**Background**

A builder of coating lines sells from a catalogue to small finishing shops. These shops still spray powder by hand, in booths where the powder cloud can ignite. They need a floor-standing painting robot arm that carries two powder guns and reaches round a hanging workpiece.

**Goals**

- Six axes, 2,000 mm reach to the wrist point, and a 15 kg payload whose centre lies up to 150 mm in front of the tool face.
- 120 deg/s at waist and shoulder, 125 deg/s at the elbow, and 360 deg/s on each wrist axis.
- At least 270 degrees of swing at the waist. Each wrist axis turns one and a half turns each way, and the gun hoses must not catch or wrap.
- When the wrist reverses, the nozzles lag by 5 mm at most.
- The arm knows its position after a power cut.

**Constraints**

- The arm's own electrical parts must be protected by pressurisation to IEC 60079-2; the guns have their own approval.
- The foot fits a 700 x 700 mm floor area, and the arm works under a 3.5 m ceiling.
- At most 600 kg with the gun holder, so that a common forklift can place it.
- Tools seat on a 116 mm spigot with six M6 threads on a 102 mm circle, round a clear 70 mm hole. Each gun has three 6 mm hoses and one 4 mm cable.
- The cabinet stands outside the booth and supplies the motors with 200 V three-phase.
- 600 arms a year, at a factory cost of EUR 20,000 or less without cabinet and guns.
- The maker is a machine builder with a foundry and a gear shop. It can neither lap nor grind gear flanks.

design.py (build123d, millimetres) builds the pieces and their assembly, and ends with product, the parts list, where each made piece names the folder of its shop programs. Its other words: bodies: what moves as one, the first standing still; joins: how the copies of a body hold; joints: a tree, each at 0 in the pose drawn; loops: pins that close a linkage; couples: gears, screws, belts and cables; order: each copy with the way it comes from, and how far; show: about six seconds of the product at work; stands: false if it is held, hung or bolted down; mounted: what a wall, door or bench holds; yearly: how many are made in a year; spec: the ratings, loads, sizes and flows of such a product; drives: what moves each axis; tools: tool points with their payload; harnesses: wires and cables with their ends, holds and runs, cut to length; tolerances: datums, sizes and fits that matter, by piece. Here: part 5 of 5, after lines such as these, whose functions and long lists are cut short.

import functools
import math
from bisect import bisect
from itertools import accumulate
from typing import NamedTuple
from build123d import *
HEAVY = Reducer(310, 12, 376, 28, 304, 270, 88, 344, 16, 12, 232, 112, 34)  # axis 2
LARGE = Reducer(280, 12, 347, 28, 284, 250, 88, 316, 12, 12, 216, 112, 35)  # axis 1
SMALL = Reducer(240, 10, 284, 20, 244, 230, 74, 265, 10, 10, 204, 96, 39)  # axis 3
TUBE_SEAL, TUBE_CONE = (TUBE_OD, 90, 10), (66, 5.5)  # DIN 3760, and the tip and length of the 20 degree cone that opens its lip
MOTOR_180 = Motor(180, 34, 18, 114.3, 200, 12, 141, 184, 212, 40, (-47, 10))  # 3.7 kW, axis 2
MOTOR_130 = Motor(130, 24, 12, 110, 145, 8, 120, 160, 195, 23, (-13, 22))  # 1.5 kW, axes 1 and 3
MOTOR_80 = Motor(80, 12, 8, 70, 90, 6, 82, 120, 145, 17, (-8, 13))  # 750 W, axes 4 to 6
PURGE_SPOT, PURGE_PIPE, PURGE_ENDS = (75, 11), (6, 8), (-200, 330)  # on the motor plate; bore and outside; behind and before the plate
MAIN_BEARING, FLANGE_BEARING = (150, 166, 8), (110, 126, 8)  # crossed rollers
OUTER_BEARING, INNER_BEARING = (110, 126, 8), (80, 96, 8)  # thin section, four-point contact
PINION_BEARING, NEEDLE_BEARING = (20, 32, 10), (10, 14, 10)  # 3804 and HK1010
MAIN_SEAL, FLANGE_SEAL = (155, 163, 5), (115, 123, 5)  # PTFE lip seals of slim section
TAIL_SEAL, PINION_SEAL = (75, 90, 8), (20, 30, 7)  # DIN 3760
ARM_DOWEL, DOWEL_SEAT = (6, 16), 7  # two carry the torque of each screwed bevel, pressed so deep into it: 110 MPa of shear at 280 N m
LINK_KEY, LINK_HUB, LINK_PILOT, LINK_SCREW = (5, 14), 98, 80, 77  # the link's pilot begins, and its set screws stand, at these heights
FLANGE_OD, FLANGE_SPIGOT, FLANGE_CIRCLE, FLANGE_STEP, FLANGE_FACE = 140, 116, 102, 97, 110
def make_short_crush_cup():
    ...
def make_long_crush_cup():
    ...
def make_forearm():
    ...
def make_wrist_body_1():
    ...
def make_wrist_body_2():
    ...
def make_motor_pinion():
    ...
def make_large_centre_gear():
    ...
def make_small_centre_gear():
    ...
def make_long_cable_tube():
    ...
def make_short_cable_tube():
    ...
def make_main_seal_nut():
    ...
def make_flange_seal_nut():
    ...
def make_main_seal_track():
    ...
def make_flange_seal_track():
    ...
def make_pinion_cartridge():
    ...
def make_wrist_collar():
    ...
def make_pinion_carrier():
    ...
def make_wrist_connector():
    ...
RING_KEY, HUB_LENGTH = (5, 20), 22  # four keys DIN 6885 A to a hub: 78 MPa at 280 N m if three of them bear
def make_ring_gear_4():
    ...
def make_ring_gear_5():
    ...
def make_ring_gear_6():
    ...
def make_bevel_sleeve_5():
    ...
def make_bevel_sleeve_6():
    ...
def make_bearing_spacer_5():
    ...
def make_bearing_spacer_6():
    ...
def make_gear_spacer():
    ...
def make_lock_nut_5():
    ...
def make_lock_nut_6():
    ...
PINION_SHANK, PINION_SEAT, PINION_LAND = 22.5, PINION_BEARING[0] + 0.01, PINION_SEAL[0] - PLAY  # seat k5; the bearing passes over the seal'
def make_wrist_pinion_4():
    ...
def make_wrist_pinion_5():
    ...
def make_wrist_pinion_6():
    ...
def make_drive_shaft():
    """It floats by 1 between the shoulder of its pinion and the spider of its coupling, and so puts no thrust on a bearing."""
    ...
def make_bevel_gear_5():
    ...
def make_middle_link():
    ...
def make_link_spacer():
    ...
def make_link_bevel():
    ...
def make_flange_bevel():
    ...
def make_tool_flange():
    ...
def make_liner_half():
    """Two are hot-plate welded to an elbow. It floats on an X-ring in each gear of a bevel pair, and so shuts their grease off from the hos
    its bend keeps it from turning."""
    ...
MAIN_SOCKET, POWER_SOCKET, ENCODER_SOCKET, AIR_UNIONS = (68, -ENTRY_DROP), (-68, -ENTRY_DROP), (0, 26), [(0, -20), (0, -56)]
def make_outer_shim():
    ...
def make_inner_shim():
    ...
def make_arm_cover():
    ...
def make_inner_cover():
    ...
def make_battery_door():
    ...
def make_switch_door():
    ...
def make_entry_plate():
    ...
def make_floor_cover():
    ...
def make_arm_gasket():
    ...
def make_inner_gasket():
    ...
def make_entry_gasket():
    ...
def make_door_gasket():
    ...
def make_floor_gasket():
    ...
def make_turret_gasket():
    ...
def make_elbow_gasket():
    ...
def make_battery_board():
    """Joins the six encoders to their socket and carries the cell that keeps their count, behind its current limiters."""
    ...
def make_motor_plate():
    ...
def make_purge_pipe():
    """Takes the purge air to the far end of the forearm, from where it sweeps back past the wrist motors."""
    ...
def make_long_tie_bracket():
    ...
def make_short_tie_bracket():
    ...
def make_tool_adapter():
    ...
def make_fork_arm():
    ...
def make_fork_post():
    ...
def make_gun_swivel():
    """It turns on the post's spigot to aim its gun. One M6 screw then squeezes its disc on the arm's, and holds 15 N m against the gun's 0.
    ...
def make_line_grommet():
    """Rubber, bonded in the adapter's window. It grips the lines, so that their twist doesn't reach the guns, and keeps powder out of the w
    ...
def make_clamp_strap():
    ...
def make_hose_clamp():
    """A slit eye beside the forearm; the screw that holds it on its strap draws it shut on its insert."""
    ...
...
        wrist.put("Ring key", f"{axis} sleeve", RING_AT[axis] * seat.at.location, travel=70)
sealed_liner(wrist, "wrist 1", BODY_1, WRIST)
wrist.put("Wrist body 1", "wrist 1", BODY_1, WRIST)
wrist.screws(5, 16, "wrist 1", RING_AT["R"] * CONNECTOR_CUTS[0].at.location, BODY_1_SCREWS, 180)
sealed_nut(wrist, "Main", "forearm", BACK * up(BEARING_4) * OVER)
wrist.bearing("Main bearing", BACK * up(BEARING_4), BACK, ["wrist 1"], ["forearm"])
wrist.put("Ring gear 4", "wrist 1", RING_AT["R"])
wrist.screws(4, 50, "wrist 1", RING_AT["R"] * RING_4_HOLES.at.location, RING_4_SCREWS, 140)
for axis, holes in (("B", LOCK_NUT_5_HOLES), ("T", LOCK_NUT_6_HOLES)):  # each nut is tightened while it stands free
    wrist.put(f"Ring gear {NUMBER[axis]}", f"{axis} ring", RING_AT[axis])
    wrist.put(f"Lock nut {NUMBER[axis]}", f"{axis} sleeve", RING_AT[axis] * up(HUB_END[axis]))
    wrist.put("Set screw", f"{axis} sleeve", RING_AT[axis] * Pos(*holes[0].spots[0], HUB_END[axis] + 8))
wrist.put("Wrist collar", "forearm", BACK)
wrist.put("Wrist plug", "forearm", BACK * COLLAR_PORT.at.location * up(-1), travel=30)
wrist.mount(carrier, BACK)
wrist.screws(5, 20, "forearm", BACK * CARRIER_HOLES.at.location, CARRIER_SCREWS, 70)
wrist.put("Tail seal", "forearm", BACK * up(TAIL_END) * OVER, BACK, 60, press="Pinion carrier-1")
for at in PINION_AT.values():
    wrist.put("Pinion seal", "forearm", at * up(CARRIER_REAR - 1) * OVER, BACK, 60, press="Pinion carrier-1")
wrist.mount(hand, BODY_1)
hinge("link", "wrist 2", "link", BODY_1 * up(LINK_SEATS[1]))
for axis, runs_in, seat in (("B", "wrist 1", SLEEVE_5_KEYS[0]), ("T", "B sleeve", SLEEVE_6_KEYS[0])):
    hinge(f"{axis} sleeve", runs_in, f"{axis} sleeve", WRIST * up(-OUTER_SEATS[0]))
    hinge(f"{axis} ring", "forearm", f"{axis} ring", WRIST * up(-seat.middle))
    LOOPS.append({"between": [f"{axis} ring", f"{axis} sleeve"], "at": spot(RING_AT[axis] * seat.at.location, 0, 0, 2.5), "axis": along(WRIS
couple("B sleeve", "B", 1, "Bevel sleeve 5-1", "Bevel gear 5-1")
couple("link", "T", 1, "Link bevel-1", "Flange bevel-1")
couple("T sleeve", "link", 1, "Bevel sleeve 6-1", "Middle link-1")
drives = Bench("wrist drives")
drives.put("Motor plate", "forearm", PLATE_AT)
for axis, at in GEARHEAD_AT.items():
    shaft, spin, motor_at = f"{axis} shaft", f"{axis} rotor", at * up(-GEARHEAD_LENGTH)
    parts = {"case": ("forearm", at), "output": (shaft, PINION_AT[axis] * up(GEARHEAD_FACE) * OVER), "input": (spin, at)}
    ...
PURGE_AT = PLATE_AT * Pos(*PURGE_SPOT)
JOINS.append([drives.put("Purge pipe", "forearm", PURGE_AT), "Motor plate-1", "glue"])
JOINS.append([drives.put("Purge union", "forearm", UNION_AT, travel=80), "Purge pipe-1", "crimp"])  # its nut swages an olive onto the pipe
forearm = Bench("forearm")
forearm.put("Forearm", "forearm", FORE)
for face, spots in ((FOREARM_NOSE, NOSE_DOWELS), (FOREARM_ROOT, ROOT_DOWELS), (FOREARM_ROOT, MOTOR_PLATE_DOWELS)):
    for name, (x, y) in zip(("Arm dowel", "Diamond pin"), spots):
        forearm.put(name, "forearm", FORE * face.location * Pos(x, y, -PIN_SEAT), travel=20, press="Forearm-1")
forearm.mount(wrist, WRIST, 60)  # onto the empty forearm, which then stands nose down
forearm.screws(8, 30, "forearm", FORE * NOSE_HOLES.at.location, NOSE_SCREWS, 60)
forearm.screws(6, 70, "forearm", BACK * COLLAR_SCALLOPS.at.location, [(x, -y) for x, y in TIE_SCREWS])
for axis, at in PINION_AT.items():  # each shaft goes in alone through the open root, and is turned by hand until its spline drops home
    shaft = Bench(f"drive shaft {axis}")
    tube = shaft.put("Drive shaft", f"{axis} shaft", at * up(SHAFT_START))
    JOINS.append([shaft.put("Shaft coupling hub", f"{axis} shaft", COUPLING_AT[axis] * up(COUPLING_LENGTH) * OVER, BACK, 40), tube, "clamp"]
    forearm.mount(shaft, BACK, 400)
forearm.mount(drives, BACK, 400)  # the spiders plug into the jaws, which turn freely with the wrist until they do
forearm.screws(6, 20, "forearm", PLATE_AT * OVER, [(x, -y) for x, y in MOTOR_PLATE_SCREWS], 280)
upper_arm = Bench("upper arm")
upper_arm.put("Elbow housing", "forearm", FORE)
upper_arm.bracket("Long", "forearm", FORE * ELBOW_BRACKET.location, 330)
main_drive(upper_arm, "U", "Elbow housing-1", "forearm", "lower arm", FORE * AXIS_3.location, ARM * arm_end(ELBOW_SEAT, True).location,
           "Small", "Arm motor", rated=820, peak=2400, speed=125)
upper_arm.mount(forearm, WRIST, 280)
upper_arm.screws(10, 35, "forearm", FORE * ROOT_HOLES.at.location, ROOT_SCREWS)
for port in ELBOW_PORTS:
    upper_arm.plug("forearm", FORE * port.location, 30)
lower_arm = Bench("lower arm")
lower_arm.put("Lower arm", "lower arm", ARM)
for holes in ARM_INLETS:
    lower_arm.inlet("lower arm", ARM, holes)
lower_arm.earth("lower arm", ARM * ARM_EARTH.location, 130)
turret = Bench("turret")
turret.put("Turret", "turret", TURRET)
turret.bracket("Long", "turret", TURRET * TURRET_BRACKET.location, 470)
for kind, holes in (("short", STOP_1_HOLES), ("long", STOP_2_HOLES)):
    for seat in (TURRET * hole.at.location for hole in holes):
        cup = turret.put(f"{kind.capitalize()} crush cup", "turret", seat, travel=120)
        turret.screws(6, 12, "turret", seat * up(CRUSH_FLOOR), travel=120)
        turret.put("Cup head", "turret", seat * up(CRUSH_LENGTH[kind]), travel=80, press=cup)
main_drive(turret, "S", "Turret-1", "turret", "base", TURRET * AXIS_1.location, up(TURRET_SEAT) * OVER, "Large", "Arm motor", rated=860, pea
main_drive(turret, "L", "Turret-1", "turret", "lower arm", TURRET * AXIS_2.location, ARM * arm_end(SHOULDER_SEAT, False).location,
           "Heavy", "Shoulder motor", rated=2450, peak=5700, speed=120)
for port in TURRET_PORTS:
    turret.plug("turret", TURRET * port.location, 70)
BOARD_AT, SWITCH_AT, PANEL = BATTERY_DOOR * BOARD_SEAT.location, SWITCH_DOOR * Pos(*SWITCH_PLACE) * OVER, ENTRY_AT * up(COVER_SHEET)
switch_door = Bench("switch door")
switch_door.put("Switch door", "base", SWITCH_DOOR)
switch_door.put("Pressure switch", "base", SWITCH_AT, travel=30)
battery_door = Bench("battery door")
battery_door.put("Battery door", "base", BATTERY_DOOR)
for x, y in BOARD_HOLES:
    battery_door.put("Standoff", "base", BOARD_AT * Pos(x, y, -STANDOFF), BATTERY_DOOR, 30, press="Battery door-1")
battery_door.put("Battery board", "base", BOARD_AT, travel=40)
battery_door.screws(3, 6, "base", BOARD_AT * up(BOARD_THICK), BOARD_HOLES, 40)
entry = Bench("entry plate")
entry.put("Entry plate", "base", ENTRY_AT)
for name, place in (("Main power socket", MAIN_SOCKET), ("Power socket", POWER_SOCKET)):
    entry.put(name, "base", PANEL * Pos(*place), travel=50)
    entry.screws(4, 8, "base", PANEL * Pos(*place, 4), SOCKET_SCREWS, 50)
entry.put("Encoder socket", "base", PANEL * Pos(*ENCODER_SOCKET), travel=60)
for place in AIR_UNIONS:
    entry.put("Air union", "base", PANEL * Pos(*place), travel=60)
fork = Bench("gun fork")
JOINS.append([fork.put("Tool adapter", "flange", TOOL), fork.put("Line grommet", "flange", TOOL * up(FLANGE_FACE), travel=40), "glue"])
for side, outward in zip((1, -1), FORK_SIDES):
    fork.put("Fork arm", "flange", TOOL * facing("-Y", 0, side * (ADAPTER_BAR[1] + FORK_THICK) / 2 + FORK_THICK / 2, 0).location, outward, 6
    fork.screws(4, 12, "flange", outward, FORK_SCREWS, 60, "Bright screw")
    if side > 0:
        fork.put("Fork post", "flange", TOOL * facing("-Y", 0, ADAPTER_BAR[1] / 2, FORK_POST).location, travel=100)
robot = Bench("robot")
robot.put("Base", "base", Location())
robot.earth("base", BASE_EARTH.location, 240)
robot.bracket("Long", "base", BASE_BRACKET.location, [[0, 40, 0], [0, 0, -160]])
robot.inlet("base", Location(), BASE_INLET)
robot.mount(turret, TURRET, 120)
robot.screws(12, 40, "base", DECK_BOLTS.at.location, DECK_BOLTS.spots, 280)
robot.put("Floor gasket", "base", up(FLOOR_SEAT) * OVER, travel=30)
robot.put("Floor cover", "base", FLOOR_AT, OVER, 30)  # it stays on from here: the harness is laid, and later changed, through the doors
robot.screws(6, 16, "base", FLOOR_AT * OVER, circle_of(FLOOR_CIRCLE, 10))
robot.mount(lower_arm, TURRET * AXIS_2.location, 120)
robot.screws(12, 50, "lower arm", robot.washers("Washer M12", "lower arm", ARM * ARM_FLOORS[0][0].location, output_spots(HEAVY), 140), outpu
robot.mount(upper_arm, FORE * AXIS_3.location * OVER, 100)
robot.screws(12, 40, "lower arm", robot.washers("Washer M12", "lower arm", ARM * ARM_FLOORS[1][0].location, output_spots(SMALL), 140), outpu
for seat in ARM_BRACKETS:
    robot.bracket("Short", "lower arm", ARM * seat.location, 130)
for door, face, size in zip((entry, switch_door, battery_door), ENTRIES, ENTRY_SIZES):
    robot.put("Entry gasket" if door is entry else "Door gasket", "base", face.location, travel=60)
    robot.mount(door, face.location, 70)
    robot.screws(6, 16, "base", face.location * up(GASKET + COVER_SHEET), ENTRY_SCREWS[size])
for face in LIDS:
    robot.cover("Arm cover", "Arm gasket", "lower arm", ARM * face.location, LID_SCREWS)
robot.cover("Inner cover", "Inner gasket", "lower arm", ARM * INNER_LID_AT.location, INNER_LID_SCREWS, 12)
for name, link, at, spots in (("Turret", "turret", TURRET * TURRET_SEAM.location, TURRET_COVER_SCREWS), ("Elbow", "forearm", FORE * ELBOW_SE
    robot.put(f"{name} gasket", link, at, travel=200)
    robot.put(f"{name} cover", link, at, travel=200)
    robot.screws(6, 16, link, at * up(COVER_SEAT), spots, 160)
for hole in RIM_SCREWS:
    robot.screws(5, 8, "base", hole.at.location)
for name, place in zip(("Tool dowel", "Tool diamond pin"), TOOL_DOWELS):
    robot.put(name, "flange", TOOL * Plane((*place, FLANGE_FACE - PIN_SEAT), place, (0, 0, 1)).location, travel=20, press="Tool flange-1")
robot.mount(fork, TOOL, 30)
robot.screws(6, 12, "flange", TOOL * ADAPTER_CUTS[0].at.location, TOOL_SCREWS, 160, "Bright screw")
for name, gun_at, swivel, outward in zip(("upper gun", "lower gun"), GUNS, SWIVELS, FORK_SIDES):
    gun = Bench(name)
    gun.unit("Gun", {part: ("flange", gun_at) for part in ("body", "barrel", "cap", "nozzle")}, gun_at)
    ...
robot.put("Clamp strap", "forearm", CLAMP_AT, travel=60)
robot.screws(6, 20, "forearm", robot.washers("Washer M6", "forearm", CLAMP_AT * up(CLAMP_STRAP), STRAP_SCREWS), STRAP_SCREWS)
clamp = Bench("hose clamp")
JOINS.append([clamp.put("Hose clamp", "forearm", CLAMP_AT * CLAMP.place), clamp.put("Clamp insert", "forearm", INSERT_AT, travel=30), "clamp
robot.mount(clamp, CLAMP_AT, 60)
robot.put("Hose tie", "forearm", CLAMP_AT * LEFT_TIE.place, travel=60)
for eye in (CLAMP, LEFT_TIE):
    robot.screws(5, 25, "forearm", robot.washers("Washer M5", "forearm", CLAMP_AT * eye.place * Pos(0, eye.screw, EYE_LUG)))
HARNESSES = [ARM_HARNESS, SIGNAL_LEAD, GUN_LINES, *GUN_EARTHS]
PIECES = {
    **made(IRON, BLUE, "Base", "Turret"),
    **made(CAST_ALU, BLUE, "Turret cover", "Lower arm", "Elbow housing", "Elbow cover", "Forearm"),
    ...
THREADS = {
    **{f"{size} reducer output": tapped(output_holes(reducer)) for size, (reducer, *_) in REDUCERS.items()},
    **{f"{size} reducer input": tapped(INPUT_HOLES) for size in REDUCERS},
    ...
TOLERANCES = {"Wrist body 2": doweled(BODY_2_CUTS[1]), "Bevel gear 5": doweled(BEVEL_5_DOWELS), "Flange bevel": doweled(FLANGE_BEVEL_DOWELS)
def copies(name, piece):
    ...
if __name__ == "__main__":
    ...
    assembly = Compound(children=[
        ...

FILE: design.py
        *copies("Forearm", make_forearm()),  # Forearm
        *copies("Wrist body 1", make_wrist_body_1()),  # Wrist body 1
        *copies("Wrist body 2", make_wrist_body_2()),  # Wrist body 2
        *copies("Wrist collar", make_wrist_collar()),  # Wrist collar
        *copies("Pinion carrier", make_pinion_carrier()),  # Pinion carrier
        *copies("Wrist connector", make_wrist_connector()),  # Wrist connector
        *copies("Main seal nut", make_main_seal_nut()),  # Main seal nut
        *copies("Motor pinion", make_motor_pinion()),  # Motor pinion
        *copies("Large centre gear", make_large_centre_gear()),  # Large centre gear
        *copies("Small centre gear", make_small_centre_gear()),  # Small centre gear
        *copies("Ring gear 4", make_ring_gear_4()),  # Ring gear 4
        *copies("Ring gear 5", make_ring_gear_5()),  # Ring gear 5
        *copies("Ring gear 6", make_ring_gear_6()),  # Ring gear 6
        *copies("Wrist pinion 4", make_wrist_pinion_4()),  # Wrist pinion 4
        *copies("Wrist pinion 5", make_wrist_pinion_5()),  # Wrist pinion 5
        *copies("Wrist pinion 6", make_wrist_pinion_6()),  # Wrist pinion 6
        *copies("Bevel sleeve 5", make_bevel_sleeve_5()),  # Bevel sleeve 5
        *copies("Bevel sleeve 6", make_bevel_sleeve_6()),  # Bevel sleeve 6
        *copies("Bevel gear 5", make_bevel_gear_5()),  # Bevel gear 5
        *copies("Middle link", make_middle_link()),  # Middle link
        *copies("Link bevel", make_link_bevel()),  # Link bevel
        *copies("Flange bevel", make_flange_bevel()),  # Flange bevel
        *copies("Long cable tube", make_long_cable_tube()),  # Long cable tube
        *copies("Short cable tube", make_short_cable_tube()),  # Short cable tube
        *copies("Bearing spacer 5", make_bearing_spacer_5()),  # Bearing spacer 5
        *copies("Bearing spacer 6", make_bearing_spacer_6()),  # Bearing spacer 6
        *copies("Gear spacer", make_gear_spacer()),  # Gear spacer
        *copies("Lock nut 5", make_lock_nut_5()),  # Lock nut 5
        *copies("Lock nut 6", make_lock_nut_6()),  # Lock nut 6
        *copies("Drive shaft", make_drive_shaft()),  # Drive shaft
        *copies("Tool flange", make_tool_flange()),  # Tool flange
        *copies("Flange seal nut", make_flange_seal_nut()),  # Flange seal nut
        *copies("Main seal track", make_main_seal_track()),  # Main seal track
        *copies("Flange seal track", make_flange_seal_track()),  # Flange seal track
        *copies("Outer shim", make_outer_shim()),  # Outer shim
        *copies("Inner shim", make_inner_shim()),  # Inner shim
        *copies("Arm cover", make_arm_cover()),  # Arm cover
        *copies("Inner cover", make_inner_cover()),  # Inner cover
        *copies("Battery door", make_battery_door()),  # Battery door
        *copies("Switch door", make_switch_door()),  # Switch door
        *copies("Entry plate", make_entry_plate()),  # Entry plate
        *copies("Floor cover", make_floor_cover()),  # Floor cover
        *copies("Long tie bracket", make_long_tie_bracket()),  # Long tie bracket
        *copies("Short tie bracket", make_short_tie_bracket()),  # Short tie bracket
        *copies("Clamp strap", make_clamp_strap()),  # Clamp strap
        *copies("Arm gasket", make_arm_gasket()),  # Arm gasket
        *copies("Inner gasket", make_inner_gasket()),  # Inner gasket
        *copies("Entry gasket", make_entry_gasket()),  # Entry gasket
        *copies("Floor gasket", make_floor_gasket()),  # Floor gasket
        *copies("Turret gasket", make_turret_gasket()),  # Turret gasket
        *copies("Elbow gasket", make_elbow_gasket()),  # Elbow gasket
        *copies("Motor plate", make_motor_plate()),  # Motor plate
        *copies("Tool adapter", make_tool_adapter()),  # Tool adapter
        *copies("Fork arm", make_fork_arm()),  # Fork arm
        *copies("Fork post", make_fork_post()),  # Fork post
        *copies("Gun swivel", make_gun_swivel()),  # Gun swivel
        *copies("Pinion cartridge", make_pinion_cartridge()),  # Pinion cartridge
        *copies("Purge pipe", make_purge_pipe()),  # Purge pipe
        *copies("Liner half", make_liner_half()),  # Liner half
        *copies("Hose clamp", make_hose_clamp()),  # Hose clamp
        *copies("Battery board", make_battery_board()),  # Battery board
        *copies("Link spacer", make_link_spacer()),  # Link spacer
        *copies("Short crush cup", make_short_crush_cup()),  # Short crush cup
        *copies("Long crush cup", make_long_crush_cup()),  # Long crush cup
        *copies("Door gasket", make_door_gasket()),  # Door gasket
        *copies("Clamp insert", make_clamp_insert()),  # Clamp insert
        *copies("Hose tie", make_hose_tie()),  # Hose tie
        *copies("Line grommet", make_line_grommet()),  # Line grommet
        *copies("Heavy reducer case", reducer_case(HEAVY)),  # Heavy reducer case
        *copies("Heavy reducer output", reducer_output(HEAVY)),  # Heavy reducer output
        *copies("Heavy reducer input", make_reducer_input()),  # Heavy reducer input
        *copies("Large reducer case", reducer_case(LARGE)),  # Large reducer case
        *copies("Large reducer output", reducer_output(LARGE)),  # Large reducer output
        *copies("Large reducer input", make_reducer_input()),  # Large reducer input
        *copies("Small reducer case", reducer_case(SMALL)),  # Small reducer case
        *copies("Small reducer output", reducer_output(SMALL)),  # Small reducer output
        *copies("Small reducer input", make_reducer_input()),  # Small reducer input
        *copies("Gearhead case", make_gearhead_case()),  # Gearhead case
        *copies("Gearhead output", make_gearhead_output()),  # Gearhead output
        *copies("Gearhead input", make_gearhead_input()),  # Gearhead input
        *copies("Shoulder motor stator", motor_stator(MOTOR_180)),  # Shoulder motor stator
        *copies("Shoulder motor rotor", motor_rotor(MOTOR_180)),  # Shoulder motor rotor
        *copies("Shoulder motor brake", motor_brake(MOTOR_180)),  # Shoulder motor brake
        *copies("Shoulder motor encoder", motor_encoder(MOTOR_180)),  # Shoulder motor encoder
        *copies("Arm motor stator", motor_stator(MOTOR_130)),  # Arm motor stator
        *copies("Arm motor rotor", motor_rotor(MOTOR_130)),  # Arm motor rotor
        *copies("Arm motor brake", motor_brake(MOTOR_130)),  # Arm motor brake
        *copies("Arm motor encoder", motor_encoder(MOTOR_130)),  # Arm motor encoder
        *copies("Wrist motor stator", motor_stator(MOTOR_80)),  # Wrist motor stator
        *copies("Wrist motor rotor", motor_rotor(MOTOR_80)),  # Wrist motor rotor
        *copies("Wrist motor brake", motor_brake(MOTOR_80)),  # Wrist motor brake
        *copies("Wrist motor encoder", motor_encoder(MOTOR_80)),  # Wrist motor encoder
        *copies("Main bearing inner ring", race(MAIN_BEARING, outer=False)),  # Main bearing inner ring
        *copies("Main bearing outer ring", race(MAIN_BEARING, outer=True)),  # Main bearing outer ring
        *copies("Flange bearing inner ring", race(FLANGE_BEARING, outer=False)),  # Flange bearing inner ring
        *copies("Flange bearing outer ring", race(FLANGE_BEARING, outer=True)),  # Flange bearing outer ring
        *copies("Outer bearing inner ring", race(OUTER_BEARING, outer=False)),  # Outer bearing inner ring
        *copies("Outer bearing outer ring", race(OUTER_BEARING, outer=True)),  # Outer bearing outer ring
        *copies("Inner bearing inner ring", race(INNER_BEARING, outer=False)),  # Inner bearing inner ring
        *copies("Inner bearing outer ring", race(INNER_BEARING, outer=True)),  # Inner bearing outer ring
        *copies("Pinion bearing inner ring", race(PINION_BEARING, outer=False)),  # Pinion bearing inner ring
        *copies("Pinion bearing outer ring", race(PINION_BEARING, outer=True)),  # Pinion bearing outer ring
        *copies("Needle bearing", make_needle_bearing()),  # Needle bearing
        *copies("Tube seal", lip_seal(TUBE_SEAL)),  # Tube seal
        *copies("Main seal", twin_lip_seal(MAIN_SEAL)),  # Main seal
        *copies("Flange seal", twin_lip_seal(FLANGE_SEAL)),  # Flange seal
        *copies("Tail seal", lip_seal(TAIL_SEAL)),  # Tail seal
        *copies("Pinion seal", lip_seal((PINION_LAND, *PINION_SEAL[1:]))),  # Pinion seal
        *copies("X ring", make_x_ring()),  # X ring
        *copies("Gearhead coupling hub", make_gearhead_coupling_hub()),  # Gearhead coupling hub
        *copies("Shaft coupling hub", make_shaft_coupling_hub()),  # Shaft coupling hub

        *copies("Coupling spider", make_coupling_spider()),  # Coupling spider
        *copies("Heavy O ring", o_ring("Heavy O ring")),  # Heavy O ring
        *copies("Large O ring", o_ring("Large O ring")),  # Large O ring
        *copies("Small O ring", o_ring("Small O ring")),  # Small O ring
        *copies("Shoulder motor O ring", o_ring("Shoulder motor O ring")),  # Shoulder motor O ring
        *copies("Arm motor O ring", o_ring("Arm motor O ring")),  # Arm motor O ring
        *copies("Grease O ring", o_ring("Grease O ring")),  # Grease O ring
        *copies("Arm dowel", dowel(*ARM_DOWEL)),  # Arm dowel
        *copies("Diamond pin", diamond_pin(*ARM_DOWEL)),  # Diamond pin
        *copies("Tool diamond pin", diamond_pin(5, 16)),  # Tool diamond pin
        *copies("Tool dowel", dowel(5, 16)),  # Tool dowel
        *copies("Wrist plug", set_screw(8, 8)),  # Wrist plug
        *copies("Set screw", set_screw(4, 8)),  # Set screw
        *copies("Ring key", parallel_key(*RING_KEY)),  # Ring key
        *copies("Link key", parallel_key(*LINK_KEY)),  # Link key
        *copies("Cone screw", make_cone_screw()),  # Cone screw
        *copies("Pinion washer", washer("Pinion washer")),  # Pinion washer
        *copies("Grease plug", make_grease_plug()),  # Grease plug
        *copies("Plug ring", washer("Plug ring")),  # Plug ring
        *copies("Inlet plug", make_inlet_plug()),  # Inlet plug
        *copies("Cup head", make_cup_head()),  # Cup head
        *copies("Standoff", make_standoff()),  # Standoff
        *copies("Power socket", make_power_socket()),  # Power socket
        *copies("Main power socket", make_power_socket()),  # Main power socket
        *copies("Encoder socket", make_encoder_socket()),  # Encoder socket
        *copies("Pressure switch", make_pressure_switch()),  # Pressure switch
        *copies("Purge union", make_purge_union()),  # Purge union
        *copies("Earth lock washer", washer("Earth lock washer")),  # Earth lock washer
        *copies("Washer M5", washer("Washer M5")),  # Washer M5
        *copies("Washer M6", washer("Washer M6")),  # Washer M6
        *copies("Washer M12", washer("Washer M12")),  # Washer M12
        *copies("Earth screw", make_earth_screw()),  # Earth screw
        *copies("Air union", make_air_union()),  # Air union
        *copies("Gun body", make_gun_body()),  # Gun body
        *copies("Gun barrel", make_gun_barrel()),  # Gun barrel
        *copies("Gun cap", make_gun_cap()),  # Gun cap
        *copies("Gun nozzle", make_gun_nozzle()),  # Gun nozzle
        *copies("Screw M3x6", cap_screw(3, 6)),  # Screw M3x6
        *copies("Screw M4x8", cap_screw(4, 8)),  # Screw M4x8
        *copies("Screw M4x50", cap_screw(4, 50)),  # Screw M4x50
        *copies("Screw M5x8", cap_screw(5, 8)),  # Screw M5x8
        *copies("Screw M5x10", cap_screw(5, 10)),  # Screw M5x10
        *copies("Screw M5x16", cap_screw(5, 16)),  # Screw M5x16
        *copies("Screw M5x20", cap_screw(5, 20)),  # Screw M5x20
        *copies("Screw M5x25", cap_screw(5, 25)),  # Screw M5x25
        *copies("Screw M5x40", cap_screw(5, 40)),  # Screw M5x40
        *copies("Screw M6x12", cap_screw(6, 12)),  # Screw M6x12
        *copies("Screw M6x16", cap_screw(6, 16)),  # Screw M6x16
        *copies("Screw M6x20", cap_screw(6, 20)),  # Screw M6x20
        *copies("Screw M6x70", cap_screw(6, 70)),  # Screw M6x70
        *copies("Screw M8x25", cap_screw(8, 25)),  # Screw M8x25
        *copies("Screw M8x30", cap_screw(8, 30)),  # Screw M8x30
        *copies("Screw M10x35", cap_screw(10, 35)),  # Screw M10x35
        *copies("Screw M12x30", cap_screw(12, 30)),  # Screw M12x30
        *copies("Screw M12x40", cap_screw(12, 40)),  # Screw M12x40
        *copies("Screw M12x45", cap_screw(12, 45)),  # Screw M12x45
        *copies("Screw M12x50", cap_screw(12, 50)),  # Screw M12x50
        *copies("Bright screw M4x12", cap_screw(4, 12)),  # Bright screw M4x12
        *copies("Bright screw M4x30", cap_screw(4, 30)),  # Bright screw M4x30
        *copies("Bright screw M6x12", cap_screw(6, 12)),  # Bright screw M6x12
        *copies("Bright screw M6x40", cap_screw(6, 40)),  # Bright screw M6x40
    ])

product = {
    "name": "Six-axis painting robot",
    "yearly": 600,
    "pieces": {name: {**piece, **({"threads": THREADS[name]} if name in THREADS else {})} for name, piece in PIECES.items()},
    "bodies": BODIES,
    "joins": JOINS,
    "joints": JOINTS,
    "loops": LOOPS,
    "couples": COUPLES,
    "drives": DRIVES,
    "tools": [{"on": "Tool flange-1", "at": spot(TOOL, 0, 0, FLANGE_FACE), "payload_kg": 15}],
    "harnesses": HARNESSES,
    "tolerances": TOLERANCES,
    "order": GROUPS + robot.steps,
    "show": [
        {"move": {"S": -60, "L": 25, "U": 70, "R": -72, "B": 78, "T": 0}, "seconds": 1.5},
        {"move": {"S": 90, "L": 30, "U": 78, "R": -20, "B": 30, "T": 20}, "seconds": 1.8},
        {"move": {"S": 90, "L": 45, "U": 65, "R": -60, "B": 60, "T": -90}, "seconds": 0.7},
        {"move": {"S": -60, "L": 40, "U": 55, "R": -120, "B": 130, "T": -60}, "seconds": 1.8},
        {"move": {"S": 0, "L": 0, "U": 0, "R": 0, "B": 0, "T": 0}, "seconds": 1.2}],
    "stands": False,
    "mounted": ["Base-1"],
    "spec": {"grams": 487000, "volts": 200, "mates": [["Tool flange-1", f"PCD {FLANGE_CIRCLE}"]],
             "flows": [{"of": "air", "bar": 0.2, "in": spot(PURGE_AT, 0, 0, PURGE_ENDS[1] + 5), "out": spot(PANEL, *AIR_UNIONS[1], 18), "bore": 6}]},
}
